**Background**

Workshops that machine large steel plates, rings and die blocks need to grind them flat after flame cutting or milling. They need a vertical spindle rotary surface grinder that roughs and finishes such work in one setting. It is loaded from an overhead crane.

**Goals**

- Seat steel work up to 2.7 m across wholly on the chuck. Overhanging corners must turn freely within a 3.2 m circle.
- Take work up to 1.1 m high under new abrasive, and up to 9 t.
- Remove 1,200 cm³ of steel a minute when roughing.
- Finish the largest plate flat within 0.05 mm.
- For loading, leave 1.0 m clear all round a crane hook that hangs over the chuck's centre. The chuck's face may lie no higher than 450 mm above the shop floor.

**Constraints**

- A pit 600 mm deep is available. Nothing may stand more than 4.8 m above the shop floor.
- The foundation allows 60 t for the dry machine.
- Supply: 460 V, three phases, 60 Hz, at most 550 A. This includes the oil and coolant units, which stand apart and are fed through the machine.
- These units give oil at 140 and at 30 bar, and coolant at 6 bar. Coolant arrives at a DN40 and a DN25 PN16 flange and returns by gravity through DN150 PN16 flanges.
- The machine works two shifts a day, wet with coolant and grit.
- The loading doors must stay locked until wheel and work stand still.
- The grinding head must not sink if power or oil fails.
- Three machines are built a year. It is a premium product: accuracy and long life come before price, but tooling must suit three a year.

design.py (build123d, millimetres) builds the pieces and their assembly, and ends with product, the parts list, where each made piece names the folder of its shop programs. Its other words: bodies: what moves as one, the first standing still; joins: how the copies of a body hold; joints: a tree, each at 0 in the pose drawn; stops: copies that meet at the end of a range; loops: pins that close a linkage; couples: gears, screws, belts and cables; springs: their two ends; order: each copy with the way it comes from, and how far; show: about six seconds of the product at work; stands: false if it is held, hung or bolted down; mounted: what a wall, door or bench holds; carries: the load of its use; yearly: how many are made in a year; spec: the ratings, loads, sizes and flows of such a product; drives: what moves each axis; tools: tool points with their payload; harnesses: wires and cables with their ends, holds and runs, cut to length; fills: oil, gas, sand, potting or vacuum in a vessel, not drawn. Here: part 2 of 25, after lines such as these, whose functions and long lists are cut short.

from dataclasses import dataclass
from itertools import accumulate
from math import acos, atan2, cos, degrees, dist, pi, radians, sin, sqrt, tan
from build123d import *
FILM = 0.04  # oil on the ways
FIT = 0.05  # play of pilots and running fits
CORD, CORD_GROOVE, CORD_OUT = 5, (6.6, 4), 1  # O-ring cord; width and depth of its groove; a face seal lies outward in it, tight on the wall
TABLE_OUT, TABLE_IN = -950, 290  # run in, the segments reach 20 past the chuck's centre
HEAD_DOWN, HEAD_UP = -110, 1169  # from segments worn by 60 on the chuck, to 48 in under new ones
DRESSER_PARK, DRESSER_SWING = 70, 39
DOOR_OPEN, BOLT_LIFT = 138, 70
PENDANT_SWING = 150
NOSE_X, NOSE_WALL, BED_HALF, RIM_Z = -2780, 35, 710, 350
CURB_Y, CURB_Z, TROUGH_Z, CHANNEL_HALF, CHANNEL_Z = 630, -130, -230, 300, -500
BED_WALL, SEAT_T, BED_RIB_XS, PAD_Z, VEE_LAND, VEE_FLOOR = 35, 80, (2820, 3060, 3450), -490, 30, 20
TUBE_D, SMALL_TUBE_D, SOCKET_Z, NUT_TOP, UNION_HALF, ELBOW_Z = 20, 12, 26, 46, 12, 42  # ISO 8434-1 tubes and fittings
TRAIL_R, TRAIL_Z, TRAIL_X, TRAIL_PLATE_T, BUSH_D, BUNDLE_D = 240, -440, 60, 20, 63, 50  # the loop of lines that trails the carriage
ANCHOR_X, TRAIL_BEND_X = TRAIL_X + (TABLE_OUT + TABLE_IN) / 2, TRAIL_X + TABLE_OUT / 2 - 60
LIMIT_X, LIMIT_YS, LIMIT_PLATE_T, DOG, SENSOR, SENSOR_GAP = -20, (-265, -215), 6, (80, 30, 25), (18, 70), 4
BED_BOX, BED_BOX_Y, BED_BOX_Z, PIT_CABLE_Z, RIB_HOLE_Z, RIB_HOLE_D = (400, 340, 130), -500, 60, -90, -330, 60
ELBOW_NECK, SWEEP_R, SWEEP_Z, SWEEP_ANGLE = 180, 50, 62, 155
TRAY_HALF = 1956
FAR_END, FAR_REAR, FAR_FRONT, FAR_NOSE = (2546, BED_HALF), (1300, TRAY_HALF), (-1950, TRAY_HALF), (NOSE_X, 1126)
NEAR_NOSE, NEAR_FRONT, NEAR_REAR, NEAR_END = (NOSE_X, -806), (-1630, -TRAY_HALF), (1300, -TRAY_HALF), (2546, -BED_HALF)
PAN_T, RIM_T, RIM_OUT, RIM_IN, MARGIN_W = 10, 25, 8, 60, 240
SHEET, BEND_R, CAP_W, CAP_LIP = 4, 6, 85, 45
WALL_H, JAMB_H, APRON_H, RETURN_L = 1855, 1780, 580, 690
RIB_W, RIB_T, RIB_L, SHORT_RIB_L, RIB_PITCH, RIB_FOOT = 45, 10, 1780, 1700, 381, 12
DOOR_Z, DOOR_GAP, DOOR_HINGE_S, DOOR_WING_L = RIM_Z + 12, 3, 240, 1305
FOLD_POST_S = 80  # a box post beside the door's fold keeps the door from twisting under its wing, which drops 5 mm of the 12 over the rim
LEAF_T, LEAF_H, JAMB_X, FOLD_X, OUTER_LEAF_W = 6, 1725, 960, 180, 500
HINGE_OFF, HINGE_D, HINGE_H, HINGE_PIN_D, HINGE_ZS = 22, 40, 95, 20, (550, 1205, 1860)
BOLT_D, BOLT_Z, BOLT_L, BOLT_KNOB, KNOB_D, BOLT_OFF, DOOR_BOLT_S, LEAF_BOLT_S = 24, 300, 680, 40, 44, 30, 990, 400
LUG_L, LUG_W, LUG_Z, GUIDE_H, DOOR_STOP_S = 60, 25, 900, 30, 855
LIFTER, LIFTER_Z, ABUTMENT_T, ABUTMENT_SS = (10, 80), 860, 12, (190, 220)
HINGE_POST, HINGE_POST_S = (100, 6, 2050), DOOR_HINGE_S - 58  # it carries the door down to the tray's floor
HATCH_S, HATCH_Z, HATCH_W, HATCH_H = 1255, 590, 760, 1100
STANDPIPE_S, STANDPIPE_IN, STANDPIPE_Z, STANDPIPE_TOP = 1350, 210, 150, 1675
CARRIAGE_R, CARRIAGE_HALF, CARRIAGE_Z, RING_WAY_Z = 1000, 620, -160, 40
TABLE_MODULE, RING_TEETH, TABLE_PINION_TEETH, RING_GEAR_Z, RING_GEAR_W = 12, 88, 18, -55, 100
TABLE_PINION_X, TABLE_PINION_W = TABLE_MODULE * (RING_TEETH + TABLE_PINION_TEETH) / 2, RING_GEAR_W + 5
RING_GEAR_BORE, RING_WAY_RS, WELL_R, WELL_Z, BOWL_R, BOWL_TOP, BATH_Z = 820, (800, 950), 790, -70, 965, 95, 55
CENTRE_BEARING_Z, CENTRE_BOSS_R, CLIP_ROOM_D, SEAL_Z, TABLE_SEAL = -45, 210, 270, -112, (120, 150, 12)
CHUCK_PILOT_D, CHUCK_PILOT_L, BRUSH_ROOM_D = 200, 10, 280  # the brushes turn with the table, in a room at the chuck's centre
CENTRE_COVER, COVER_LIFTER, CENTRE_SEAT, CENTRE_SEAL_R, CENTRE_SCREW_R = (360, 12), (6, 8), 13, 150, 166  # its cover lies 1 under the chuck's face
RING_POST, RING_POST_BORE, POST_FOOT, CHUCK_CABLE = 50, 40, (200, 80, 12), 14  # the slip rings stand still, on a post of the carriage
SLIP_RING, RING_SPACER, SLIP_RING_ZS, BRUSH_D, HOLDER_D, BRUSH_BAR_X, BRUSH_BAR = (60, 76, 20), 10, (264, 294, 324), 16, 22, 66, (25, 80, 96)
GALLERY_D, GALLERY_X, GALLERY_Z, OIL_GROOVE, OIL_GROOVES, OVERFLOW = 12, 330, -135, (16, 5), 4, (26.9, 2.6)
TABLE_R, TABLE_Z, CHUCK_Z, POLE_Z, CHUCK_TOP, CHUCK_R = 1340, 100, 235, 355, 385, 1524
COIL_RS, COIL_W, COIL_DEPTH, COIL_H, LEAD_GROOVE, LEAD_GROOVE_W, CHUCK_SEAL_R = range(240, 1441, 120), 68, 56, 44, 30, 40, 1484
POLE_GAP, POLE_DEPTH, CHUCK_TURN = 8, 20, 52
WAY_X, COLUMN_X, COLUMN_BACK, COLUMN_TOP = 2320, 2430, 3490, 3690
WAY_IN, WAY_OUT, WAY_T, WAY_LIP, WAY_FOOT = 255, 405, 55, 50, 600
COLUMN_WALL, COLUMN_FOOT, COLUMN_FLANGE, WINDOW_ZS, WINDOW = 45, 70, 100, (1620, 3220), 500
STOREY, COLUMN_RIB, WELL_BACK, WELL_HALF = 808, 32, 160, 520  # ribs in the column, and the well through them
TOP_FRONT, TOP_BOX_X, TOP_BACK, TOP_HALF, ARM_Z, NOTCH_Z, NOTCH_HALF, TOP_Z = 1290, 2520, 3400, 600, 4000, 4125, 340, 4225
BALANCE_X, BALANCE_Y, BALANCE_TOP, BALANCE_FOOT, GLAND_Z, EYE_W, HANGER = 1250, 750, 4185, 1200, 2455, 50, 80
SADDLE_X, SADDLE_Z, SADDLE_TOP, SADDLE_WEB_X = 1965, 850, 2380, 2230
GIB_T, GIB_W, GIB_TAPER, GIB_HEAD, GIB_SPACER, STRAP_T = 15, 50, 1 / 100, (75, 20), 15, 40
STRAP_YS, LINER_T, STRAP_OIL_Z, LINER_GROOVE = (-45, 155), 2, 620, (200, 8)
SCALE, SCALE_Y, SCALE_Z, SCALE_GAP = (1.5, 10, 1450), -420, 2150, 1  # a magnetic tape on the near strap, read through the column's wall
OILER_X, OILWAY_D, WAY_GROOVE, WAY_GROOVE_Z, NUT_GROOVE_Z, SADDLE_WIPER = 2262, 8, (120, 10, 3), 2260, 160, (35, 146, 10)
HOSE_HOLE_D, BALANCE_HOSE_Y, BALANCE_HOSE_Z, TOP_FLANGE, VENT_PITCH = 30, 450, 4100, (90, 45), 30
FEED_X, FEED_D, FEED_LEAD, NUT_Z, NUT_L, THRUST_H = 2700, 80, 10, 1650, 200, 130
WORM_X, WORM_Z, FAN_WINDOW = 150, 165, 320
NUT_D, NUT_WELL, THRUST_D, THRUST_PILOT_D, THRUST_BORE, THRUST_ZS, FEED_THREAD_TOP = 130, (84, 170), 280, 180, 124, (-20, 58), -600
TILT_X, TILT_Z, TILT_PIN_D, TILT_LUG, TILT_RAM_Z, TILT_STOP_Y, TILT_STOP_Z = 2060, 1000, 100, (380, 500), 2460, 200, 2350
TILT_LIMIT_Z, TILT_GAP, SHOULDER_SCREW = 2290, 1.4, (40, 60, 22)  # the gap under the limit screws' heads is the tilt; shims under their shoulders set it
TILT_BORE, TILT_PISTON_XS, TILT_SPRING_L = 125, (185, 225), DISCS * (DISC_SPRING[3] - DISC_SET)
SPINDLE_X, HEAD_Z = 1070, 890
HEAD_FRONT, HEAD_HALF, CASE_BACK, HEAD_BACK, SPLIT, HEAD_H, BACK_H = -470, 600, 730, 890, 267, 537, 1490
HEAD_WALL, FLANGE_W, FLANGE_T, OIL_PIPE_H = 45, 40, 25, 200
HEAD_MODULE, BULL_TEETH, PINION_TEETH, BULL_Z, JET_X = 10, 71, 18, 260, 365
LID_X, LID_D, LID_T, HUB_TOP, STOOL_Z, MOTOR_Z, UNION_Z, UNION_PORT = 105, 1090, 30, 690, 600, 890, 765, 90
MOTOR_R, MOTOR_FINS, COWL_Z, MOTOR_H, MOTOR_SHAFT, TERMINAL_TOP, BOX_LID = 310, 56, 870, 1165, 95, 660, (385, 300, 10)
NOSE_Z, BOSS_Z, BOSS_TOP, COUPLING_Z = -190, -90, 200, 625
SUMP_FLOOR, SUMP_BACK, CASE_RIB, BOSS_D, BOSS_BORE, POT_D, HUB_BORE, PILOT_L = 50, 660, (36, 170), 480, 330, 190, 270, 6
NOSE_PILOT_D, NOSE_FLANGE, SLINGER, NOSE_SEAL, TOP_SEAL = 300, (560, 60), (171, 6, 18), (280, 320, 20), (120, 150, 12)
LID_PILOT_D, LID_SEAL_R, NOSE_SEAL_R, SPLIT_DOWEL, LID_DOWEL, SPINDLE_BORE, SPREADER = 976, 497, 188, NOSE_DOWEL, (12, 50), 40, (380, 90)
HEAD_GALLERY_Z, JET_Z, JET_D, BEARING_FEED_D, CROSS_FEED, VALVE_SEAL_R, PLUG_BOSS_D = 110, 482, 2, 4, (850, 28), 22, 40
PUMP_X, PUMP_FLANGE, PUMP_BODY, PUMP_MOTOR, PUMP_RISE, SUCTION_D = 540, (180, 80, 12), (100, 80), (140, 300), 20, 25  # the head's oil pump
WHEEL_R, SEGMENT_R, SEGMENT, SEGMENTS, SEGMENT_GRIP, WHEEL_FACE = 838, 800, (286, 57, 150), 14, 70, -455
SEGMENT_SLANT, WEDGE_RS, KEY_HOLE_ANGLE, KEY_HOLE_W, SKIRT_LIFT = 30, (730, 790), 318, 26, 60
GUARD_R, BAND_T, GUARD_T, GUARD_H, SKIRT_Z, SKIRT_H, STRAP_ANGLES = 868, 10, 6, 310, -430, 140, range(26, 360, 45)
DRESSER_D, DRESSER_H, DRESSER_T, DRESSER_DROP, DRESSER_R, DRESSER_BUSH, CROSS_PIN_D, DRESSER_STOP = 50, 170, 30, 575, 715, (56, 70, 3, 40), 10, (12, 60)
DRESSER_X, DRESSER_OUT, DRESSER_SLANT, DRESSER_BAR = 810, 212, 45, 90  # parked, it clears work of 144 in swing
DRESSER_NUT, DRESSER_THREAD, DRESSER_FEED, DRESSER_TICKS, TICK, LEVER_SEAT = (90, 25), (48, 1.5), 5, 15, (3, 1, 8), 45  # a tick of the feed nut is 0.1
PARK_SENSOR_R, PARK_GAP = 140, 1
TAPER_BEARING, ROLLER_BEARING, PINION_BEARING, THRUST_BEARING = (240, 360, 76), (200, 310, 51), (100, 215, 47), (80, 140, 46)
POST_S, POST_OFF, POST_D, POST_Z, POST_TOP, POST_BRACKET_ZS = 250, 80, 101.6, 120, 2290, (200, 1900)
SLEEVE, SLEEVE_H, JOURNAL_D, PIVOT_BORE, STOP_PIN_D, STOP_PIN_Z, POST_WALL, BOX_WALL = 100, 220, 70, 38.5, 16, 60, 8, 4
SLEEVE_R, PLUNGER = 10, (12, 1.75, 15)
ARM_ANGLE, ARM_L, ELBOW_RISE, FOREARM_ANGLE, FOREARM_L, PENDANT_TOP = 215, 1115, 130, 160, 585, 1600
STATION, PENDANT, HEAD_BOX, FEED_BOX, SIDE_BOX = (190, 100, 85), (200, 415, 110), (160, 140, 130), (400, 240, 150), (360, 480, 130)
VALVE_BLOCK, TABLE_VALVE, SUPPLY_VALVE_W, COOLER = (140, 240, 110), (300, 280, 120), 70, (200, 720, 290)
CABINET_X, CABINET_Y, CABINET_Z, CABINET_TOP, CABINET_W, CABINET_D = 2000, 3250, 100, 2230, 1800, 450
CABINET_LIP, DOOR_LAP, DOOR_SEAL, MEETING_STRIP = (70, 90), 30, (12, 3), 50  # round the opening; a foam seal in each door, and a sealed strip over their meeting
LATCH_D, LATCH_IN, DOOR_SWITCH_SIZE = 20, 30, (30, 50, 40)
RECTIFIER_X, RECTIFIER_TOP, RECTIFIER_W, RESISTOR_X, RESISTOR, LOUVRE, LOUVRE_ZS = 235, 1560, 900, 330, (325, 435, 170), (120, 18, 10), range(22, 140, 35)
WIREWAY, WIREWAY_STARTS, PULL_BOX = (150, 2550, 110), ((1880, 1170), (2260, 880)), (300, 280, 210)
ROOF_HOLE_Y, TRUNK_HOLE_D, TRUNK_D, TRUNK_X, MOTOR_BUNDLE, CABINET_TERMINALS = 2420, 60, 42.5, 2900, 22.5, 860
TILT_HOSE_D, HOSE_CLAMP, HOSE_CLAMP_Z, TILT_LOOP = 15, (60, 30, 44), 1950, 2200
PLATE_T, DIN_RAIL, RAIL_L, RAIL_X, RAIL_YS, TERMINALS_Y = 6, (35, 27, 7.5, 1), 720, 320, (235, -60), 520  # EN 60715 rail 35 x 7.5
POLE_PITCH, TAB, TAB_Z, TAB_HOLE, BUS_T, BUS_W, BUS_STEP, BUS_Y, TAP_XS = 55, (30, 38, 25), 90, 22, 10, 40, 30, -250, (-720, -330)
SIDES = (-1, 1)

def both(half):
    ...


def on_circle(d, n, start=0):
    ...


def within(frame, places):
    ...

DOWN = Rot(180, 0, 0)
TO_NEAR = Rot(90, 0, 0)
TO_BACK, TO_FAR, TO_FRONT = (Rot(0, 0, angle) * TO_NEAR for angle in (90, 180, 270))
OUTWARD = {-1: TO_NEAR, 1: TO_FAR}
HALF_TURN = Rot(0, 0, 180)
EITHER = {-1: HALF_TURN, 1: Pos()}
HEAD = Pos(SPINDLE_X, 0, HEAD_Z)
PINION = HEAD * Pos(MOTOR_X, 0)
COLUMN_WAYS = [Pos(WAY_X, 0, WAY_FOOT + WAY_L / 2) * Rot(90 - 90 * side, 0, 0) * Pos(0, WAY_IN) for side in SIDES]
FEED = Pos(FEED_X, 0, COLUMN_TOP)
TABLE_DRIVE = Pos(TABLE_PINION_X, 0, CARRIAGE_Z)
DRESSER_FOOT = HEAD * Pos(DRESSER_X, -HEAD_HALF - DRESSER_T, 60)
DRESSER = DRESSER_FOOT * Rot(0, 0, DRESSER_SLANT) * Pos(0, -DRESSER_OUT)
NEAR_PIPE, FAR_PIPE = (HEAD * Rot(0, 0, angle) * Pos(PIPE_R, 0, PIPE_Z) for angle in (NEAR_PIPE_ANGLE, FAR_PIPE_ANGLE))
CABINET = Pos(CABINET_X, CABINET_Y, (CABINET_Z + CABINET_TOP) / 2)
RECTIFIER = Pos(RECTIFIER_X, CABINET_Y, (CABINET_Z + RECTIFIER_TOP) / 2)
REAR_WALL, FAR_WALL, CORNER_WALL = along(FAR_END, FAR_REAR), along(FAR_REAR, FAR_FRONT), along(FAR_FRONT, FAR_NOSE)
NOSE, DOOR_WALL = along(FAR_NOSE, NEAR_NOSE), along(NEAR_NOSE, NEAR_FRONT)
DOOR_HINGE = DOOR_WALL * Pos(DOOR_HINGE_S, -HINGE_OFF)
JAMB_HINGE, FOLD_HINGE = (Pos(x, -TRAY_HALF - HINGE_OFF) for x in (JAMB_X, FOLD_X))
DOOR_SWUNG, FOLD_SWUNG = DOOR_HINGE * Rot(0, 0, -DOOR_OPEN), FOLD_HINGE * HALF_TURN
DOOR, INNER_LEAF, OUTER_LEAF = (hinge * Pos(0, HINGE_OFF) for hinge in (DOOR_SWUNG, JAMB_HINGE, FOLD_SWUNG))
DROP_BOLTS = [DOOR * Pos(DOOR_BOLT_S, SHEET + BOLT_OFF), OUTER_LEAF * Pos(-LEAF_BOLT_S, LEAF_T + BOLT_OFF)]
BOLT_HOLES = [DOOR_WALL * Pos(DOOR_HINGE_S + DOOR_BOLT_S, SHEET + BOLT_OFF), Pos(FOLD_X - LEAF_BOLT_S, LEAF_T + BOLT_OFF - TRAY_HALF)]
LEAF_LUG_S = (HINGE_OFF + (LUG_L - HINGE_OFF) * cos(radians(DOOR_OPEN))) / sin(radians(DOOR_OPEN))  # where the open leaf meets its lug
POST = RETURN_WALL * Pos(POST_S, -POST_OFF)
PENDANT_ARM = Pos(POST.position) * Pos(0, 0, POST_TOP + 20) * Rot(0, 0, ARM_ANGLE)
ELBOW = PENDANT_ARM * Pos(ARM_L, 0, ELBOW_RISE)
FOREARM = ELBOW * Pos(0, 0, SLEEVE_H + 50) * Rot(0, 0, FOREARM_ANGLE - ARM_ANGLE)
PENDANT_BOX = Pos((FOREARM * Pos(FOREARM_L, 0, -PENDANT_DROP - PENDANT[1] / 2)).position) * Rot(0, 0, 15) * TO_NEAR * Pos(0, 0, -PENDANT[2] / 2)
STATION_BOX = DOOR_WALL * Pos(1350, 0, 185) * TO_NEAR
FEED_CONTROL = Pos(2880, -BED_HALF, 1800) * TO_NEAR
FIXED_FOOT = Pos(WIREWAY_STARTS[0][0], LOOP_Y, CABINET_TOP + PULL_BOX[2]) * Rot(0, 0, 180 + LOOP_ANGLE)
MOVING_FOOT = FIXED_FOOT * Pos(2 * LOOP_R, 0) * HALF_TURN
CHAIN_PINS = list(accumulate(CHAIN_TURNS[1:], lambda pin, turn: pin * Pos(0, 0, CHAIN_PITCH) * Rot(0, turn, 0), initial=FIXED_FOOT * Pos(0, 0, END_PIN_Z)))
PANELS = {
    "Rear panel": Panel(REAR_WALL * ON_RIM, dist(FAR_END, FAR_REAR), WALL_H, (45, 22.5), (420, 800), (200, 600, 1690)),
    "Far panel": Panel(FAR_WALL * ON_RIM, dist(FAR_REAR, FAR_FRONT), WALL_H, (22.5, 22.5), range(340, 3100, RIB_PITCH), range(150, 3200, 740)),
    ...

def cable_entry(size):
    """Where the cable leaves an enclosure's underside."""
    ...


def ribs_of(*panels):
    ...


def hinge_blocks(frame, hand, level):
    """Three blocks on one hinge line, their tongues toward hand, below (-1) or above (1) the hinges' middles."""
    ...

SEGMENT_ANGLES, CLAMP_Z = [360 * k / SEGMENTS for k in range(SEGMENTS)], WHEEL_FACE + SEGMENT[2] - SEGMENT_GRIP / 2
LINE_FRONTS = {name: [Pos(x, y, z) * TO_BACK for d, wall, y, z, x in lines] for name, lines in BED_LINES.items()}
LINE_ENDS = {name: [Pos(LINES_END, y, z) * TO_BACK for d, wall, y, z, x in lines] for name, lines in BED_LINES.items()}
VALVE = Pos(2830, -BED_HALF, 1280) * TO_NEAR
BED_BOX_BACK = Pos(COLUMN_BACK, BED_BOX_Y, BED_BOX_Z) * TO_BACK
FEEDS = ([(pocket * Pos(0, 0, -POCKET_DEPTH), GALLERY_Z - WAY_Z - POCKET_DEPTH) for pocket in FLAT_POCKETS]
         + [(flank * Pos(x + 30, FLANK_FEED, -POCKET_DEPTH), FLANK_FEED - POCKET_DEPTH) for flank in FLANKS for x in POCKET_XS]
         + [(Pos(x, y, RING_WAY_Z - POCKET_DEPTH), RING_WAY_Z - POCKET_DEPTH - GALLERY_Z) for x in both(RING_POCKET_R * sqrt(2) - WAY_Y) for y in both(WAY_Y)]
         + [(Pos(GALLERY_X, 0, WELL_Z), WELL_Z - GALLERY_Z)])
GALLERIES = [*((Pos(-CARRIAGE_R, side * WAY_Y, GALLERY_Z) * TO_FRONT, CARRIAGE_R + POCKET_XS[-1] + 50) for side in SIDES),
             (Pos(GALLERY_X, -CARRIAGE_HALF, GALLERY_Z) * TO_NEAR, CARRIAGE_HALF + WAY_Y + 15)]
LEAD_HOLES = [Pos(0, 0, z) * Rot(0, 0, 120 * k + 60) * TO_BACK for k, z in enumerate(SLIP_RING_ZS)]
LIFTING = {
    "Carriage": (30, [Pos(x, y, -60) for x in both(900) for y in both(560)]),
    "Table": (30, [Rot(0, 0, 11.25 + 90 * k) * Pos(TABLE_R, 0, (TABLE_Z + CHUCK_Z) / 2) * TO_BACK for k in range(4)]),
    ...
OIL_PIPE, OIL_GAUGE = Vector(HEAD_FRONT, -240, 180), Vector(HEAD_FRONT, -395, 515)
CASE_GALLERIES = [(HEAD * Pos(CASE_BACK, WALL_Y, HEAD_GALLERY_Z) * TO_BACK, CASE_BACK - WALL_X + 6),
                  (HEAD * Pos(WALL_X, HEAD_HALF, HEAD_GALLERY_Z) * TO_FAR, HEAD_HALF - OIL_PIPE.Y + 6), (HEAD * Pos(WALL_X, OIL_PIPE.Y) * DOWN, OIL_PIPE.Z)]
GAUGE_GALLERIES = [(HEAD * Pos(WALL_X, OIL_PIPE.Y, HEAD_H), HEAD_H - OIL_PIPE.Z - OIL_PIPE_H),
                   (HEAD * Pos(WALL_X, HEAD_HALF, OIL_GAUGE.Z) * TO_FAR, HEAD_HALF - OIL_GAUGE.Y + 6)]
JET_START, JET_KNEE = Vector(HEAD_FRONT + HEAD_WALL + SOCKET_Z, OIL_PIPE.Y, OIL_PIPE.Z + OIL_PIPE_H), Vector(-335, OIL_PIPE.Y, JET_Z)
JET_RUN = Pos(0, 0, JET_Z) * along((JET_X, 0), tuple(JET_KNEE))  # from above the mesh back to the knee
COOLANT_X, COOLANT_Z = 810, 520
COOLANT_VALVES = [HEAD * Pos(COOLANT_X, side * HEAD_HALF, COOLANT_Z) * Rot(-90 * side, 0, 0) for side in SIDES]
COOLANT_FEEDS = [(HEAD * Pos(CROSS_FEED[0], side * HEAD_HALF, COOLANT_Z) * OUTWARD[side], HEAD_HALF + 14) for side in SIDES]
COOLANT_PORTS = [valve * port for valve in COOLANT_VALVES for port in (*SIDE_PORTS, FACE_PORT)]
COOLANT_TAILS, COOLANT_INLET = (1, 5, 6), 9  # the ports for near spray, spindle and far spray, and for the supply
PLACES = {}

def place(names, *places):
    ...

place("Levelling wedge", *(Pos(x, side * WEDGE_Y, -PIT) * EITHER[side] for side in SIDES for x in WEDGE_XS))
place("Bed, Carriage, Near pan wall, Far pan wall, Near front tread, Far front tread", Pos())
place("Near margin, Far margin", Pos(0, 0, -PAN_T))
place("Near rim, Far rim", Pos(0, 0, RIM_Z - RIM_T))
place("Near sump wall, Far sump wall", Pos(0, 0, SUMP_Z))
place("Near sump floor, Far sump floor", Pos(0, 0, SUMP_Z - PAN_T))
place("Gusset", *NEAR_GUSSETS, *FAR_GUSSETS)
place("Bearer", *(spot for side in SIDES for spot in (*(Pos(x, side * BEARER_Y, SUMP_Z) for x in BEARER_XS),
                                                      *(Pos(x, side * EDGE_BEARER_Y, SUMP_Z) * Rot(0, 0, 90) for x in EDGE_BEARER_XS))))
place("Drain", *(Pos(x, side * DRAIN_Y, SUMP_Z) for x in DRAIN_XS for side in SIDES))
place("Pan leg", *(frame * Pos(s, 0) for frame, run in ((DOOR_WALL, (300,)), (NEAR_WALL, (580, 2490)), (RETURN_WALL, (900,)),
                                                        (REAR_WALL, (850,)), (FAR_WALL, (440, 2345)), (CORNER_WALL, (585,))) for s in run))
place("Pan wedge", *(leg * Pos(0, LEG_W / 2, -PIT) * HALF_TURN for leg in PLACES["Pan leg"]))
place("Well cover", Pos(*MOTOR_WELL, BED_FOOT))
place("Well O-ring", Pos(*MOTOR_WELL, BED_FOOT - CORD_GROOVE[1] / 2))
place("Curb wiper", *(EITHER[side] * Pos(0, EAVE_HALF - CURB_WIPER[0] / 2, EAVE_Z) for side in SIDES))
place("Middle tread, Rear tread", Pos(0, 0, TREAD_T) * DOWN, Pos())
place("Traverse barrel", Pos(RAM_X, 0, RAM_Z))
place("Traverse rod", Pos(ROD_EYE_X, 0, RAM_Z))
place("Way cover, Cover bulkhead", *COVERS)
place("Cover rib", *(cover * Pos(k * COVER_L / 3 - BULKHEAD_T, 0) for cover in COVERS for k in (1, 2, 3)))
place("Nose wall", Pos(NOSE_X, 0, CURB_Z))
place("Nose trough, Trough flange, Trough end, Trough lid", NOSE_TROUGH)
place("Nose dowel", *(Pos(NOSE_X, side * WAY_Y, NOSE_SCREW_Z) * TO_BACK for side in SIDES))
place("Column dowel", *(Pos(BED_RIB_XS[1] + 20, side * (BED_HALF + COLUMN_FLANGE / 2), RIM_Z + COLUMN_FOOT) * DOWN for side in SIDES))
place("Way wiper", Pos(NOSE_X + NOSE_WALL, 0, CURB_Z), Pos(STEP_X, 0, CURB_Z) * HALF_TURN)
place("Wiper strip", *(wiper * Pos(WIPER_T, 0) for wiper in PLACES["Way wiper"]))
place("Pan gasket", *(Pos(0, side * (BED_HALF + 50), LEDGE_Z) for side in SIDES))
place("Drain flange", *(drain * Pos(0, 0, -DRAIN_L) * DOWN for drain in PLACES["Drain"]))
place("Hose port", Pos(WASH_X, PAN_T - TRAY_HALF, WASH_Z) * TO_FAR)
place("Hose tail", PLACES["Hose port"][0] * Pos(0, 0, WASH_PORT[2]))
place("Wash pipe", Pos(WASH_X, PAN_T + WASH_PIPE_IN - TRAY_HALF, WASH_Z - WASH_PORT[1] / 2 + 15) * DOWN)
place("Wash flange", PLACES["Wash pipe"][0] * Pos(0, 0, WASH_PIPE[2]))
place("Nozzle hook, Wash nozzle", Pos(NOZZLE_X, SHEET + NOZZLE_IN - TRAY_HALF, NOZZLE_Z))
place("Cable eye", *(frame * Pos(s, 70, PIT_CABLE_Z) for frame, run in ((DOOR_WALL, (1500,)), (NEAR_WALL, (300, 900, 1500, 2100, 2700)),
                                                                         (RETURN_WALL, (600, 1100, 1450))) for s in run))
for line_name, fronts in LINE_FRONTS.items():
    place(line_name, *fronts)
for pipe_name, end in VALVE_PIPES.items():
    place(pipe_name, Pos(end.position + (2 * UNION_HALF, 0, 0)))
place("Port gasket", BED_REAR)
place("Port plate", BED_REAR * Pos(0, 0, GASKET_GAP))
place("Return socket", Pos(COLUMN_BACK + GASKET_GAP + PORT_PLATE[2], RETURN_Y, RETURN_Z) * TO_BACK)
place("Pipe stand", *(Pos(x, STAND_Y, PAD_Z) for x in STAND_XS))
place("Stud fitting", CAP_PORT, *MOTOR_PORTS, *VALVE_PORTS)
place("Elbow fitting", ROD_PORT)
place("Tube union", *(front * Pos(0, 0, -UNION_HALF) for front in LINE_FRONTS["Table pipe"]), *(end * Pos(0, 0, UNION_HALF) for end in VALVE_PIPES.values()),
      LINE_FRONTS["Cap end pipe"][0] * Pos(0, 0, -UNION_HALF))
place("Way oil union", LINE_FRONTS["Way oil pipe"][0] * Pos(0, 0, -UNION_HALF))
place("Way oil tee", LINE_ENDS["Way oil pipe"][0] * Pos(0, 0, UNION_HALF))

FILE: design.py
place("Way oil switch", Pos(PLACES["Way oil tee"][0].position + (0, 0, ELBOW_Z)))
place("Hose anchor", Pos(ANCHOR_X, -TRAIL_R, TRAIL_Z) * TO_BACK)
place("Hose hanger", Pos(TRAIL_X, TRAIL_R, TRAIL_Z) * TO_BACK)
place("Hose bush", *PLACES["Hose anchor"], *PLACES["Hose hanger"])
place("Pipe grommet", LINE_FRONTS["Cable pipe"][0] * DOWN, LINE_ENDS["Cable pipe"][0])
place("Rib grommet", *(Pos(x, -BED_HALF - 50, RIB_HOLE_Z) * TO_FRONT for x in BED_RIB_XS))
place("Limit plate", Pos(LIMIT_X, -CHANNEL_HALF, TROUGH_Z))
place("Limit sensor", *(Pos(LIMIT_X, y, CARRIAGE_Z - DOG[2] - SENSOR_GAP) for y in LIMIT_YS))
SENSOR_RISE = PLACES["Limit sensor"][0].position.Z - TROUGH_Z  # of its face over its plate's underside
place("Limit dog", *(Pos(LIMIT_X - end, y, CARRIAGE_Z) * DOWN for end, y in zip((TABLE_OUT, TABLE_IN), LIMIT_YS)))

# Table
place("Table motor, Table motor shaft", TABLE_DRIVE)
place("Table key", TABLE_DRIVE * Pos(0, 0, 152))
place("Table pinion", Pos(TABLE_PINION_X, 0, RING_GEAR_Z - 5))
place("Pinion washer", Pos(TABLE_PINION_X, 0, RING_GEAR_Z + RING_GEAR_W))
place("Motor O-ring", TABLE_DRIVE * Pos(0, 0, 30))
place("Restrictor", *(mouth for mouth, depth in FEEDS))
place("Gallery plug", *(mouth for mouth, depth in GALLERIES), Pos(-450, 220, CARRIAGE_Z) * DOWN)  # the last drains the bath
place("Way oil stud", Pos(GALLERY_X, TRAIL_R, CARRIAGE_Z) * DOWN)
place("Overflow pipe", Pos(-300, 0, WELL_Z))
place("Table seal", Pos(0, 0, SEAL_Z))
place("Centre circlip", Pos(0, 0, CENTRE_BEARING_Z) * DOWN)
place("Ring post, Ring post foot", Pos(0, 0, CARRIAGE_Z - POST_FOOT[2]))
place("Ring post grommet", PLACES["Ring post"][0] * DOWN)
place("Slip ring sleeve", Pos(0, 0, SLIP_RING_ZS[-1] + SLIP_RING[2] / 2 + RING_SPACER))
place("Slip ring", *(hole * TO_BACK.inverse() for hole in LEAD_HOLES))
place("Ring spacer", *(Pos(0, 0, z + SLIP_RING[2] / 2) for z in SLIP_RING_ZS))
place("Brush bar", HALF_TURN * Pos(BRUSH_BAR_X, 0, CHUCK_Z + CHUCK_PILOT_L + BRUSH_BAR[2]))
place("Brush holder, Brush", *(Pos(0, 0, z) * TO_FRONT for z in SLIP_RING_ZS))
place("Centre cover", Pos(0, 0, CHUCK_TOP - CENTRE_SEAT))
place("Centre O-ring", Pos(0, 0, CHUCK_TOP - CENTRE_SEAT - CORD_GROOVE[1] / 2))
place("Chuck O-ring", Pos(0, 0, POLE_Z - CORD_GROOVE[1] / 2))
place("Centre bearing outer, Centre bearing inner", Pos(0, 0, CENTRE_BEARING_Z))
place("Table spigot", Pos(0, 0, RING_GEAR_Z + RING_GEAR_W))
place("Ring gear", Pos(0, 0, RING_GEAR_Z))
place("Table", Pos(0, 0, TABLE_Z))
place("Chuck body", Pos(0, 0, CHUCK_Z))
COILS = [f"Coil {2 * r}" for r in COIL_RS]
place(", ".join(COILS), Pos(0, 0, POLE_Z - COIL_DEPTH))
place("Pole plate", Pos(0, 0, POLE_Z) * Rot(0, 0, CHUCK_TURN))
place("Pole filler", Pos(0, 0, CHUCK_TOP - POLE_DEPTH) * Rot(0, 0, CHUCK_TURN))
place("Chuck plug", *(eye * Pos(0, 0, CHUCK_TOP - POLE_Z - 1) for eye in LIFTING["Chuck body"][1]))
place("Work plate", Pos(-700, -735, CHUCK_TOP) * Rot(0, 0, -42))

# Column
place("Column", Pos(WAY_X, 0, RIM_Z))
place("Column way", *COLUMN_WAYS)
place("Drip stud", Pos(TOP_BOX_X, 65 - TOP_HALF, COLUMN_TOP + 150) * TO_FRONT)
place("Drip elbow", Pos(COLUMN_X, -640, 3310) * TO_FRONT * Rot(0, 0, 90))
# On the edges of the ribs: three for the cables at the back, and two at each side for the counterbalance's hoses
RIB_ZS = [RIM_Z + COLUMN_FOOT + k * STOREY - COLUMN_RIB / 2 for k in (1, 2, 3)]
place("Column tie mount", *(Pos(COLUMN_BACK - WELL_BACK, y, z) * TO_FRONT for y, z in zip((-280, 200, 200), RIB_ZS)),
      *(Pos(2760, side * WELL_HALF, z) * OUTWARD[-side] for side in SIDES for z in RIB_ZS[1:]))
place("Column cover", *(Pos(COLUMN_BACK, 0, z) * TO_BACK for z in WINDOW_ZS), Pos(FEED_X + 130, 0, TOP_Z))
place("Fan cover", FEED * Pos(WORM_X, TOP_HALF, THRUST_H + WORM_Z) * TO_FAR)
place("Top frame", Pos(TOP_BOX_X, 0, COLUMN_TOP))
place("Top frame cover", Pos(TOP_BACK, 0, COLUMN_TOP + 270) * TO_BACK)
place("Hanger", *(Pos(BALANCE_X, side * (BALANCE_Y - EYE_W / 2), BALANCE_TOP) * Rot(-90 * side, 0, 0) for side in SIDES))
place("Balance barrel", *(Pos(BALANCE_X, side * BALANCE_Y, BALANCE_TOP) for side in SIDES))
place("Balance rod", *(Pos(BALANCE_X, side * BALANCE_Y, BALANCE_FOOT) for side in SIDES))
place("Balance pin", *(Pos(BALANCE_X, side * (BALANCE_Y - EYE_W / 2), z) * OUTWARD[side] for z in (BALANCE_TOP, BALANCE_FOOT) for side in SIDES))
place("Saddle", Pos(WAY_X, 0, SADDLE_Z))
place("Strap", *(Pos(WAY_X + WAY_T + FILM, 0, (SADDLE_Z + SADDLE_TOP) / 2) * Rot(90 - 90 * side, 0, 0) * Pos(0, WAY_OUT) for side in SIDES))
place("Strap liner", *(strap * Pos(0, STRAP_YS[0] / 2) * TO_BACK for strap in PLACES["Strap"]))
place("Strap nipple", *(strap * Pos(STRAP_T / 2, STRAP_YS[1], z) * TO_FAR for strap in PLACES["Strap"] for z in both(STRAP_OIL_Z)))
place("Scale tape", Pos(WAY_X + WAY_T + FILM + STRAP_T, SCALE_Y, (SADDLE_Z + SADDLE_TOP) / 2))
place("Scale reader", Pos(PLACES["Scale tape"][0].position.X + SCALE[0] + SCALE_GAP, SCALE_Y, SCALE_Z) * TO_FRONT)
place("Gib", *(Pos(WAY_X + WAY_T / 2, side * WAY_OUT, SADDLE_TOP) * EITHER[side] for side in SIDES))
place("Gib spacer", *(gib * Pos(0, GIB_HEAD[0] - 20) for gib in PLACES["Gib"]))
place("Way oiler", *(Pos(OILER_X, k * (WAY_IN + WAY_OUT) / 2, SADDLE_TOP) for k in (-1, 1, 0)))  # the last serves the nut
place("Saddle wiper", *(Pos(WAY_X, side * (WAY_IN + WAY_OUT) / 2, z) * turn for z, turn in ((SADDLE_TOP, Pos()), (SADDLE_Z, DOWN)) for side in SIDES))
place("Head limit sensor", *(Pos(WAY_X + WAY_T + STRAP_T + SENSOR_GAP, -520, z) * TO_FRONT for z in (SADDLE_Z + HEAD_DOWN + 15, SADDLE_TOP + HEAD_UP - 15)))
place("Balance stud", *(VALVE * Pos(side * 40, -TABLE_VALVE[1] / 2, 38) * TO_NEAR for side in SIDES),
      *(barrel * Pos(100, 0, -110) * TO_BACK for barrel in PLACES["Balance barrel"]))
place("Hose grommet", *(Pos(VALVE.position.X + side * 40, -BED_HALF, 900) * TO_NEAR for side in SIDES), *(Pos(2660, side * BALANCE_HOSE_Y, COLUMN_TOP) for side in SIDES),
      *(Pos(1620, side * TOP_HALF, BALANCE_HOSE_Z + 20) * OUTWARD[side] for side in SIDES))
place("Feed nut", Pos(FEED_X, 0, NUT_Z))
place("Feed screw, Thrust housing", FEED)
place("Thrust bearing outer, Thrust bearing inner", *(FEED * Pos(0, 0, z) for z in THRUST_ZS))
place("Feed locknut", FEED * Pos(0, 0, THRUST_ZS[1] + THRUST_BEARING[2]))
place("Feed gear motor, Feed gear sleeve", FEED * Pos(0, 0, THRUST_H))
place("Feed key", FEED * Pos(0, 0, THRUST_H + 110))
place("Tilt pin", *(Pos(TILT_X, side * HEAD_HALF, TILT_Z) * OUTWARD[side] for side in SIDES))
place("Tilt stop", *(Pos(SADDLE_X, side * TILT_STOP_Y, TILT_STOP_Z) * TO_FRONT for side in SIDES))
place("Tilt limit screw", *(Pos(SADDLE_X, side * TILT_STOP_Y, TILT_LIMIT_Z) * TO_FRONT for side in SIDES))
place("Tilt cylinder, Tilt ram", Pos(SPINDLE_X + HEAD_BACK, 0, TILT_RAM_Z))
place("Tilt spring", PLACES["Tilt ram"][0] * Pos(TILT_PISTON_XS[0] - TILT_SPRING_L, 0) * TO_BACK)
place("Head junction box", Pos(2060, -490, SADDLE_TOP) * HALF_TURN)
place("Oil cooler", Pos(2600, BED_HALF, 2860) * TO_FAR)
place("Cooler stud", *(PLACES["Oil cooler"][0] * Pos(-40, COOLER[1] / 2, z) * Rot(-90, 0, 0) for z in (130, 210)))
place("Oil hose clamp", *(Pos(2320, HEAD_HALF, z) * TO_FAR for z in (SADDLE_Z + 500, SADDLE_TOP - 60)))
place("Feed control box", FEED_CONTROL)
place("Feed control button", *(FEED_CONTROL * Pos(x, -60, FEED_BOX[2]) for x in range(-160, 91, 50)))
place("Feed readout", FEED_CONTROL * Pos(0, 45, FEED_BOX[2]))
place("Scale gland", FEED_CONTROL * Pos(100, -50) * DOWN)
place("Feed stop button", FEED_CONTROL * Pos(155, -60, FEED_BOX[2]))
place("Table valve", VALVE)
place("Oil supply stud", *(VALVE * Pos(x, -TABLE_VALVE[1] / 2, 38) * TO_NEAR for x in both(98)))  # pressure and return of the oil unit
place("Hose clamp", *(Pos(x, -BED_HALF, HOSE_CLAMP_Z) * TO_NEAR for x in (2635, 2490)), Pos(2190, -HEAD_HALF, SADDLE_TOP - 130) * TO_NEAR)
place("Tilt stud", *(VALVE * Pos(x, TABLE_VALVE[1] / 2, 38) * Rot(-90, 0, 0) for x in (-130, -85)),
      *(Pos(x, -120, TILT_RAM_Z) * TO_NEAR for x in (2100, 2145)))
COLUMN_GLANDS = {"cooler": Pos(2780, BED_HALF, 2600) * TO_FAR, "valves": Pos(3060, -BED_HALF, 1560) * TO_NEAR, "buttons": Pos(2760, -BED_HALF, 1540) * TO_NEAR,
                 "bed": Pos(COLUMN_BACK, -260, 560) * TO_BACK, "chuck": Pos(COLUMN_BACK, -320, 560) * TO_BACK}
place("Cooler gland", COLUMN_GLANDS["cooler"])
place("Control gland", COLUMN_GLANDS["valves"])
place("Feed box gland", COLUMN_GLANDS["buttons"], FEED_CONTROL * cable_entry(FEED_BOX))
place("Top grommet", Pos(3250, 0, COLUMN_TOP))

# Head
place("Gear case, Head casting, Spindle, Guard top, Guard band", HEAD)
place("Spindle bearing outer, Spindle bearing inner", HEAD * Pos(0, 0, BOSS_Z + PILOT_L), HEAD * Pos(0, 0, BOSS_TOP - TAPER_BEARING[2]))
place("Nose cap", HEAD * Pos(0, 0, BOSS_Z))
place("Nose seal", HEAD * Pos(0, 0, BOSS_Z - NOSE_SEAL[2] - 4))
place("Nose O-ring", HEAD * Pos(0, 0, BOSS_Z - CORD_GROOVE[1] / 2))
place("Split O-ring", HEAD * Pos(0, 0, SPLIT - CORD_GROOVE[1] / 2))
place("Cover O-ring", HEAD * Pos(LID_X, 0, HEAD_H + CORD_GROOVE[1] / 2))
place("Valve O-ring", *(mouth * Pos(0, 0, CORD_GROOVE[1] / 2) for mouth, depth in COOLANT_FEEDS))
place("Split dowel", *(HEAD * Pos(x, side * (HEAD_HALF + FLANGE_W / 2), SPLIT + FLANGE_T) * DOWN for x, side in zip((-270, 410), SIDES)))
place("Cover dowel", *(HEAD * Pos(LID_X, 0, HEAD_H + LID_T) * spot * DOWN for spot in on_circle(LID_D - 55, 2, 105)))
place("Head plug", *(mouth for mouth, depth in CASE_GALLERIES), HEAD * Pos(-300, HEAD_HALF, SUMP_FLOOR + 10) * TO_FAR,  # this one drains the sump
      *(mouth for mouth, depth in GAUGE_GALLERIES))
place("Head elbow", HEAD * Pos(0, HEAD_HALF, HEAD_GALLERY_Z) * Rot(-90, 0, 0))
OIL_PUMP = HEAD * Pos(PUMP_X, HEAD_HALF, SUMP_FLOOR + 15) * TO_FAR  # its inlet lies 100 under the oil
place("Oil pump", OIL_PUMP)
place("Pump O-ring", OIL_PUMP * Pos(0, 0, CORD_GROOVE[1] / 2))
place("Pump stud", OIL_PUMP * Pos(-PUMP_BODY[0] / 2, PUMP_RISE, 48) * TO_FRONT)
place("Head oil switch", HEAD * Pos(-150, HEAD_HALF, HEAD_GALLERY_Z) * TO_FAR)
place("Breather", HEAD * Pos(560, 450, HEAD_H))
place("Jet stud", HEAD * Pos(JET_START - (SOCKET_Z, 0, 0)) * TO_BACK)
place("Jet pipe", HEAD)
place("Jet plug", HEAD * JET_RUN * Pos(-30, 0) * TO_BACK)
place("Jet stay", HEAD * Pos(200, 0, HEAD_H - HEAD_WALL - SHEET))
place("Spreader", HEAD * Pos(0, 0, NOSE_Z - 20 - SPREADER[1] - SHEET))
place("Spreader post", *within(PLACES["Spreader"][0] * Pos(0, 0, SHEET), on_circle(220, 3)))
place("Spindle locknut", HEAD * Pos(0, 0, BOSS_TOP))
place("Bull gear", HEAD * Pos(0, 0, BULL_Z))
place("Bull gear key", HEAD * Pos(0, 0, BULL_Z + 90))
place("Bearing spacer", HEAD * Pos(0, 0, BULL_Z + 180))
place("Bull gear locknut", HEAD * Pos(0, 0, STOOL_Z + ROLLER_BEARING[2]))
place("Pinion shaft", PINION * Pos(0, 0, BULL_Z))
place("Pinion roller outer, Pinion roller inner", PINION * Pos(0, 0, BULL_Z - PINION_BEARING[2]))
place("Pinion bearing outer, Pinion bearing inner", PINION * Pos(0, 0, STOOL_Z - PILOT_L - PINION_BEARING[2]))
place("Pinion locknut", PLACES["Pinion roller inner"][0] * DOWN)
place("Pinion collar", PINION * Pos(0, 0, STOOL_Z - PILOT_L))
place("Top seal", HEAD * Pos(0, 0, HUB_TOP + TOP_SEAL[2]) * DOWN, PINION * Pos(0, 0, STOOL_Z + 20) * DOWN)
place("Head cover", HEAD * Pos(0, 0, HEAD_H))
place("Top bearing outer, Top bearing inner", HEAD * Pos(0, 0, STOOL_Z))
place("Hub cap", HEAD * Pos(0, 0, HUB_TOP))
place("Union body, Union rotor", HEAD * Pos(0, 0, UNION_Z))
place("Union pipe", HEAD * Pos(0, 30, UNION_Z + UNION_PORT))
place("Union stay", HEAD * Pos(0, 120, HUB_TOP + LID_T))
place("Motor stool", PINION * Pos(0, 0, STOOL_Z))
place("Stool cover", PINION * Pos(0, -200, STOOL_Z + 110) * TO_NEAR)
place("Coupling", PINION * Pos(0, 0, COUPLING_Z))
place("Coupling key", *(PINION * Pos(0, 0, COUPLING_Z + z) for z in (45, 145)))
place("Main motor, Main motor rotor, Fan cowl", PINION * Pos(0, 0, MOTOR_Z))
place("Terminal box lid", PINION * Pos(-180, 320 + BOX_LID[0] / 2, MOTOR_Z + TERMINAL_TOP + 5 - BOX_LID[1] / 2) * TO_FRONT)
place("Wheel chuck", HEAD * Pos(0, 0, NOSE_Z))
place("Segment", *(HEAD * Rot(0, 0, angle) * Pos(SEGMENT_R, 0, WHEEL_FACE) for angle in SEGMENT_ANGLES))
place("Clamp wedge", *(HEAD * Rot(0, 0, angle + 180 / SEGMENTS) * Pos(SEGMENT_R, 0, CLAMP_Z) for angle in SEGMENT_ANGLES))
place("Key hole cover", HEAD * Rot(0, 0, KEY_HOLE_ANGLE) * Pos(GUARD_R + GUARD_T + 1, 0, CLAMP_Z - SKIRT_LIFT / 2) * TO_BACK)
place("Guard skirt", HEAD * Pos(0, 0, SKIRT_Z))
place("Skirt strap", *(HEAD * Rot(0, 0, angle) * Pos(GUARD_R, 0, SKIRT_Z + SKIRT_H) * TO_BACK for angle in STRAP_ANGLES))
place("Pipe lug", NEAR_PIPE * Pos(0, 0, 250), FAR_PIPE * Pos(0, 0, 250))
place("Riser, Near spray pipe", NEAR_PIPE)
place("Far spray pipe", FAR_PIPE)
place("Coolant valve", *COOLANT_VALVES)
place("Coolant tail", *(COOLANT_PORTS[k] for k in COOLANT_TAILS))
place("Coolant plug", *(port for k, port in enumerate(COOLANT_PORTS) if k not in (*COOLANT_TAILS, COOLANT_INLET)))
place("Coolant elbow", COOLANT_PORTS[COOLANT_INLET] * Rot(0, 0, 215))
place("Head tie mount", HEAD * Pos(240, HEAD_HALF, COOLANT_Z - 45) * TO_FAR * Rot(0, 0, 90))  # keeps the far spray's hose off the rod
place("Oil gauge", HEAD * Pos(OIL_GAUGE) * TO_FRONT)
place("Sight glass", HEAD * Pos(HEAD_FRONT, -490, 165) * TO_FRONT)
place("Oil pipe", HEAD * Pos(OIL_PIPE))

place("Oil pipe fitting", *(PLACES["Oil pipe"][0] * Pos(0, 0, z) * TO_FRONT for z in (0, OIL_PIPE_H)))
place("Work lamp", HEAD * Pos(HEAD_FRONT + 30, -535, HEAD_H))
place("Dresser bracket", DRESSER)
place("Dresser plate", DRESSER_FOOT * Pos(0, DRESSER_T, DRESSER_H / 2) * TO_NEAR)
place("Dresser bush", DRESSER * DOWN, DRESSER * Pos(0, 0, DRESSER_H))
place("Dresser plunger", DRESSER * Pos(0, (JOURNAL_D - SLEEVE - DRESSER_D) / 2, DRESSER_H / 2) * TO_NEAR)
PARKED, PARKED_LEVER = (DRESSER * Rot(0, 0, angle) for angle in (DRESSER_PARK - DRESSER_SLANT, 90 - DRESSER_SWING / 2))
place("Dresser shaft", PARKED)
place("Dresser arm", PARKED * Pos(0, 0, -DRESSER_DROP))
place("Dresser cutter", PARKED * Pos(DRESSER_R, 0, DRESSER_T - DRESSER_DROP))
place("Cutter nut", PARKED * Pos(DRESSER_R, 0, -DRESSER_DROP) * DOWN)
place("Dresser nut", PARKED_LEVER * Pos(0, 0, DRESSER_H))
place("Nut plunger", PLACES["Dresser nut"][0] * Pos(-DRESSER_THREAD[0] / 2 - PLUNGER[2] - FIT, 0, DRESSER_NUT[1] / 2) * TO_FRONT)
place("Dresser lever", PLACES["Dresser nut"][0] * Pos(0, 0, DRESSER_NUT[1]))
place("Dresser sensor", PLACES["Dresser lever"][0] * Pos(-PARK_SENSOR_R, 0, -PARK_GAP))
place("Sensor lug", DRESSER * Pos(0, 0, DRESSER_H + DRESSER_NUT[1] - PARK_GAP - SENSOR_RISE))
place("Dresser cross pin", *(PLACES[name][0] * Pos(0, 40, DRESSER_T / 2) * TO_NEAR for name in ("Dresser arm", "Dresser lever")))
place("Dresser stop pin", DRESSER * Pos(0, DRESSER_STOP[1], DRESSER_H - 25))
place("Head nipple", FEED * Pos(0, 0, 42) * Rot(0, 0, 22.5) * Pos(THRUST_D / 2, 0) * TO_BACK, *(pin * Pos(0, 0, 15) for pin in PLACES["Tilt pin"]),
      DRESSER * Pos(-DRESSER_BAR / 2, 0, DRESSER_H / 2) * TO_FRONT)

# Walls and doors
for panel_name, panel in PANELS.items():
    place(panel_name, panel.frame)
WALL_RIBS = ("Rear panel", "Far panel", "Corner panel", "Nose panel")
place("Wall rib", *ribs_of(*WALL_RIBS))
place("Door rib", *ribs_of("Door panel", "Door wing"))
place("Short rib", *ribs_of("Return panel"))
place("Door post", DOOR_WALL * Pos(DOOR_HINGE_S - 38, SHEET, RIM_Z + RIB_FOOT), Pos(JAMB_X + 38, SHEET - TRAY_HALF, RIM_Z + RIB_FOOT))
place("Fold post", PANELS["Door panel"].frame * Pos(PANELS["Door panel"].length - FOLD_POST_S, SHEET, RIB_FOOT))
place("Hinge post", DOOR_WALL * Pos(HINGE_POST_S, SHEET + 60))
place("Jamb cap", Pos(*NEAR_REAR, RIM_Z + JAMB_H))
place("Hatch", REAR_WALL * Pos(HATCH_S, SHEET, RIM_Z + HATCH_Z) * TO_FAR)
place("Standpipe", REAR_WALL * Pos(STANDPIPE_S, STANDPIPE_IN, STANDPIPE_Z))
place("Standpipe stay", REAR_WALL * Pos(STANDPIPE_S, SHEET, 1530))
place("Standpipe flange", REAR_WALL * Pos(STANDPIPE_S, -80, STANDPIPE_Z) * TO_NEAR)
place("Inner leaf", INNER_LEAF * Pos(0, 0, DOOR_Z))
place("Outer leaf", OUTER_LEAF * Pos(0, 0, DOOR_Z))
place("Hinge block", *hinge_blocks(DOOR_HINGE, -1, -1), *hinge_blocks(DOOR_SWUNG, 1, 1), *hinge_blocks(JAMB_HINGE, 1, -1),
      *hinge_blocks(JAMB_HINGE, -1, 1), *hinge_blocks(FOLD_HINGE, 1, -1), *hinge_blocks(FOLD_SWUNG, -1, 1))
place("Hinge pin", *(hinge * Pos(0, 0, z) * DOWN for hinge in (DOOR_HINGE, JAMB_HINGE, FOLD_HINGE) for z in HINGE_ZS))
place("Drop bolt", *(bolt * Pos(0, 0, BOLT_Z) for bolt in DROP_BOLTS))
place("Bolt knob", *(bolt * Pos(0, 0, BOLT_Z + BOLT_L) for bolt in DROP_BOLTS))
place("Bolt guide", *(bolt * Pos(0, 0, z) for bolt in DROP_BOLTS for z in (DOOR_Z + 30, BOLT_Z + BOLT_L - GUIDE_H)))
place("Bolt lifter", *(bolt * Pos(0, BOLT_D / 2, LIFTER_Z) * TO_NEAR for bolt in DROP_BOLTS))
place("Door abutment", DOOR_HINGE * Pos(0, 0, LUG_Z))
place("Stop lug", JAMB_HINGE * Pos(LUG_W / 2 - LEAF_LUG_S, HINGE_OFF - LUG_L, LUG_Z),
      *(bolt * Pos(0, -BOLT_OFF, BOLT_Z + BOLT_L + BOLT_KNOB + BOLT_LIFT) for bolt in DROP_BOLTS))
place("Door stop", DOOR_WALL * Pos(DOOR_HINGE_S + DOOR_STOP_S, RIM_IN, RIM_Z - RIM_T),
      *(Pos(x, LEAF_T - TRAY_HALF, RIM_Z) for x in (FOLD_X + 120, FOLD_X - 60)))
place("Guard lock", *(hole * Pos(0, 0, RIM_Z - RIM_T) for hole in BOLT_HOLES))
place("Floor gland", BOLT_HOLES[0] * Pos(0, 60), BOLT_HOLES[1] * Pos(180, 55))
place("Leaf buffer", INNER_LEAF * Pos(-360, 0, 1000) * TO_NEAR)

# Controls
place("Station box, Station hood", STATION_BOX * Pos(0, 0, SHEET))
place("Station button", *(STATION_BOX * Pos(x, 0, SHEET + STATION[2]) for x in (-55, 0, 55)))
place("Bed box", BED_BOX_BACK)
place("Bed box lid", BED_BOX_BACK * Pos(0, 0, BED_BOX[2]))
place("Bed terminals", BED_BOX_BACK * Pos(-25, 0, SHEET))
BED_ENTRIES = [BED_BOX_BACK * Pos(x, -BED_BOX[1] / 2, 60) * TO_NEAR for x in range(-140, 141, 40)]
BED_FEEDS = [BED_BOX_BACK * Pos(BED_BOX[0] / 2, y, z) * TO_BACK for y, z in ((135, 90), (135, 45))]
place("Cable gland", BED_ENTRIES[0], BED_ENTRIES[7])
place("Chuck gland", BED_FEEDS[1], COLUMN_GLANDS["chuck"])
place("Trunk gland", BED_FEEDS[0], COLUMN_GLANDS["bed"])
place("Station gland", BED_ENTRIES[1], PLACES["Station box"][0] * cable_entry(STATION))
place("Sensor gland", *BED_ENTRIES[2:7])
place("Post bracket", *(POST * Pos(0, 0, z) for z in POST_BRACKET_ZS))
place("Pendant post", POST * Pos(0, 0, POST_Z))
place("Post pivot", PENDANT_ARM * Rot(0, 0, PENDANT_SWING / 2))
place("Pendant sleeve", PENDANT_ARM, ELBOW)
place("Pendant beam", PENDANT_ARM * Pos(SLEEVE / 2, 0, (ELBOW_RISE + SLEEVE_H) / 2))
place("Elbow pivot", ELBOW * Rot(0, 0, -PENDANT_SWING / 2))
place("Pendant stop pin", *(PLACES[pivot][0] * Pos(20, 0, STOP_PIN_Z) * TO_BACK for pivot in ("Post pivot", "Elbow pivot")))
place("Friction plunger", *(sleeve * Pos(0, SLEEVE / 2, SLEEVE_H - 50) * TO_FAR for sleeve in PLACES["Pendant sleeve"]))
place("Grease nipple", *(sleeve * Pos(0, -SLEEVE / 2, SLEEVE_H - 80) * TO_NEAR for sleeve in PLACES["Pendant sleeve"]))
place("Post grommet", PLACES["Pendant post"][0] * DOWN)
place("Conduit fitting", PENDANT_ARM * Pos(0, 0, SLEEVE_H))
place("Conduit elbow", ELBOW * Pos(0, 0, SLEEVE_H + ELBOW_NECK) * Rot(0, 0, SWEEP_ANGLE))
SWEEP_MOUTH = Pos(SWEEP_Z, 0, SWEEP_Z) * TO_BACK
place("Pendant tube", FOREARM)
place("Pendant box", PENDANT_BOX)
place("Pendant button", *(PENDANT_BOX * Pos(x, y, PENDANT[2]) for x in (-45, 45) for y in range(-105, 180, 55)))
place("Stop button", PENDANT_BOX * Pos(0, -165, PENDANT[2]))
place("Cabinet", CABINET)
place("Cabinet door", CABINET * Rot(0, 180, 0) * Pos(CABINET_W / 2 - 20, -20))
place("Second cabinet door", CABINET * Pos(CABINET_W / 2 - 20, -20))
# Each latch's cam, along its y, lies behind the lip of the opening.
OPENING_HALF = (CABINET_TOP - CABINET_Z) / 2 - CABINET_LIP[1]
place("Door latch", *(CABINET * Pos(-80, 0, side * (OPENING_HALF - LATCH_IN)) * TO_NEAR * EITHER[side] for side in SIDES))
place("Rectifier latch", RECTIFIER * Pos(CABINET_LIP[0] + LATCH_IN - RECTIFIER_W / 2, 0, 130) * TO_NEAR * Rot(0, 0, 90))
DOOR_SWITCH = CABINET * Pos(-160, 3, OPENING_HALF + DOOR_SWITCH_SIZE[1] / 2 + 4) * TO_NEAR
place("Mounting plate", CABINET * Pos(0, CABINET_D - 33 + PLATE_T) * TO_NEAR)
place("Cabinet side box", *(Pos(CABINET_X - CABINET_W / 2, CABINET_Y + CABINET_D / 2, z) * TO_FRONT for z in (1350, 1950)))
WIREWAYS = [Pos(x, y, CABINET_TOP) for x, y in WIREWAY_STARTS]
ROOF_HOLES = [wireway * Pos(0, ROOF_HOLE_Y, 2) for wireway in WIREWAYS]
place("Wireway", WIREWAYS[0])
place("Energy chain", FIXED_FOOT)
place("Inner chain link", *CHAIN_PINS[:-1:2])
place("Outer chain link", *CHAIN_PINS[1::2])
place("Energy chain end", MOVING_FOOT)
place("Column duct", WIREWAYS[1])
place("Trunk grommet", ROOF_HOLES[1] * Pos(0, 0, -5) * DOWN, WIREWAYS[1] * Pos(WIREWAY[0] / 2, 120, WIREWAY[2] / 2) * TO_BACK,
      Pos(TRUNK_X, BED_HALF, CABINET_TOP + WIREWAY[2] / 2) * TO_FAR)
place("Cabinet terminals", PLACES["Mounting plate"][0] * Pos(RAIL_X, TERMINALS_Y, PLATE_T))
place("Wireway foot", *(Pos(x, sum(FAR_REAR) - x - 60, RIM_Z + WALL_H) for x, y in WIREWAY_STARTS))


# ---------------------------------------------------------------- Switchgear

PLATE = PLACES["Mounting plate"][0] * Pos(0, 0, PLATE_T)


@dataclass
class Device:
    """A bought unit on the mounting plate, with the nets of the terminals in its top and its underside; tabs are for bars and lugs."""
    what: str
    kg: float
    size: tuple
    x: float
    y: float
    top: str = ""
    under: str = ""
    tabs: tuple = ()

    def tab(self, side, pole=0):
        return Pos(self.x + pole * POLE_PITCH, self.y + side * (self.size[1] / 2 + TAB_HOLE), TAB_Z)

    def feet(self):
        return [PLATE * Pos(self.x + side * (self.size[0] / 2 - 8), self.y + side * (self.size[1] / 2 + 10), SHEET) for side in SIDES]


def three(name, phases="UVW"):
    return ", ".join(f"{name} {phase}" for phase in phases)


PENDANT_KEYS = "WHEEL START, WHEEL STOP, TABLE START, TABLE STOP, TABLE IN, TABLE OUT, HEAD UP, HEAD DOWN, MAGNET ON, MAGNET RELEASE, COOLANT, TILT"
ENABLE = "ENABLE 1, ENABLE 2"  # the nose station's middle button: held half way in, it lets the table creep with the doors open
STATION_KEYS, FEED_KEYS = "JOG LEFT, JOG RIGHT", "FEED ON, FEED OFF, RAPID UP, RAPID DOWN, OPEN DOORS, RESET"
READOUT_SIGNALS = "NEAR SIZE, AT SIZE, FEED SET, WHEEL LOAD"
STOP_LOOPS, FEED_STOP_LOOPS = "STOP 1A, STOP 1B, STOP 2A, STOP 2B", "STOP 3A, STOP 3B, STOP 4A, STOP 4B"
SOLENOIDS = "FORWARD, REVERSE, TRAVERSE IN, TRAVERSE OUT, TILT ON, BALANCE"
SUPPLY_VALVES, VALVE_SIGNALS = "MAIN OIL, CREEP OIL", "SPOOLS SHUT, TABLE STILL 1, TABLE STILL 2"

FUSED, MAGNET_SIGNALS = three("FUSED", "123"), "+24V, 0V, MAGNETISE, DEMAGNETISE, MAGNET HOLDS"
GEAR = {
    "Main switch": Device("moulded-case circuit breaker 460 V 600 A, three poles, with shunt release 24 V and covered supply terminals", 9, (185, 260, 150), -545, -470,
                          "TRIP, 0V", tabs=(1,)),
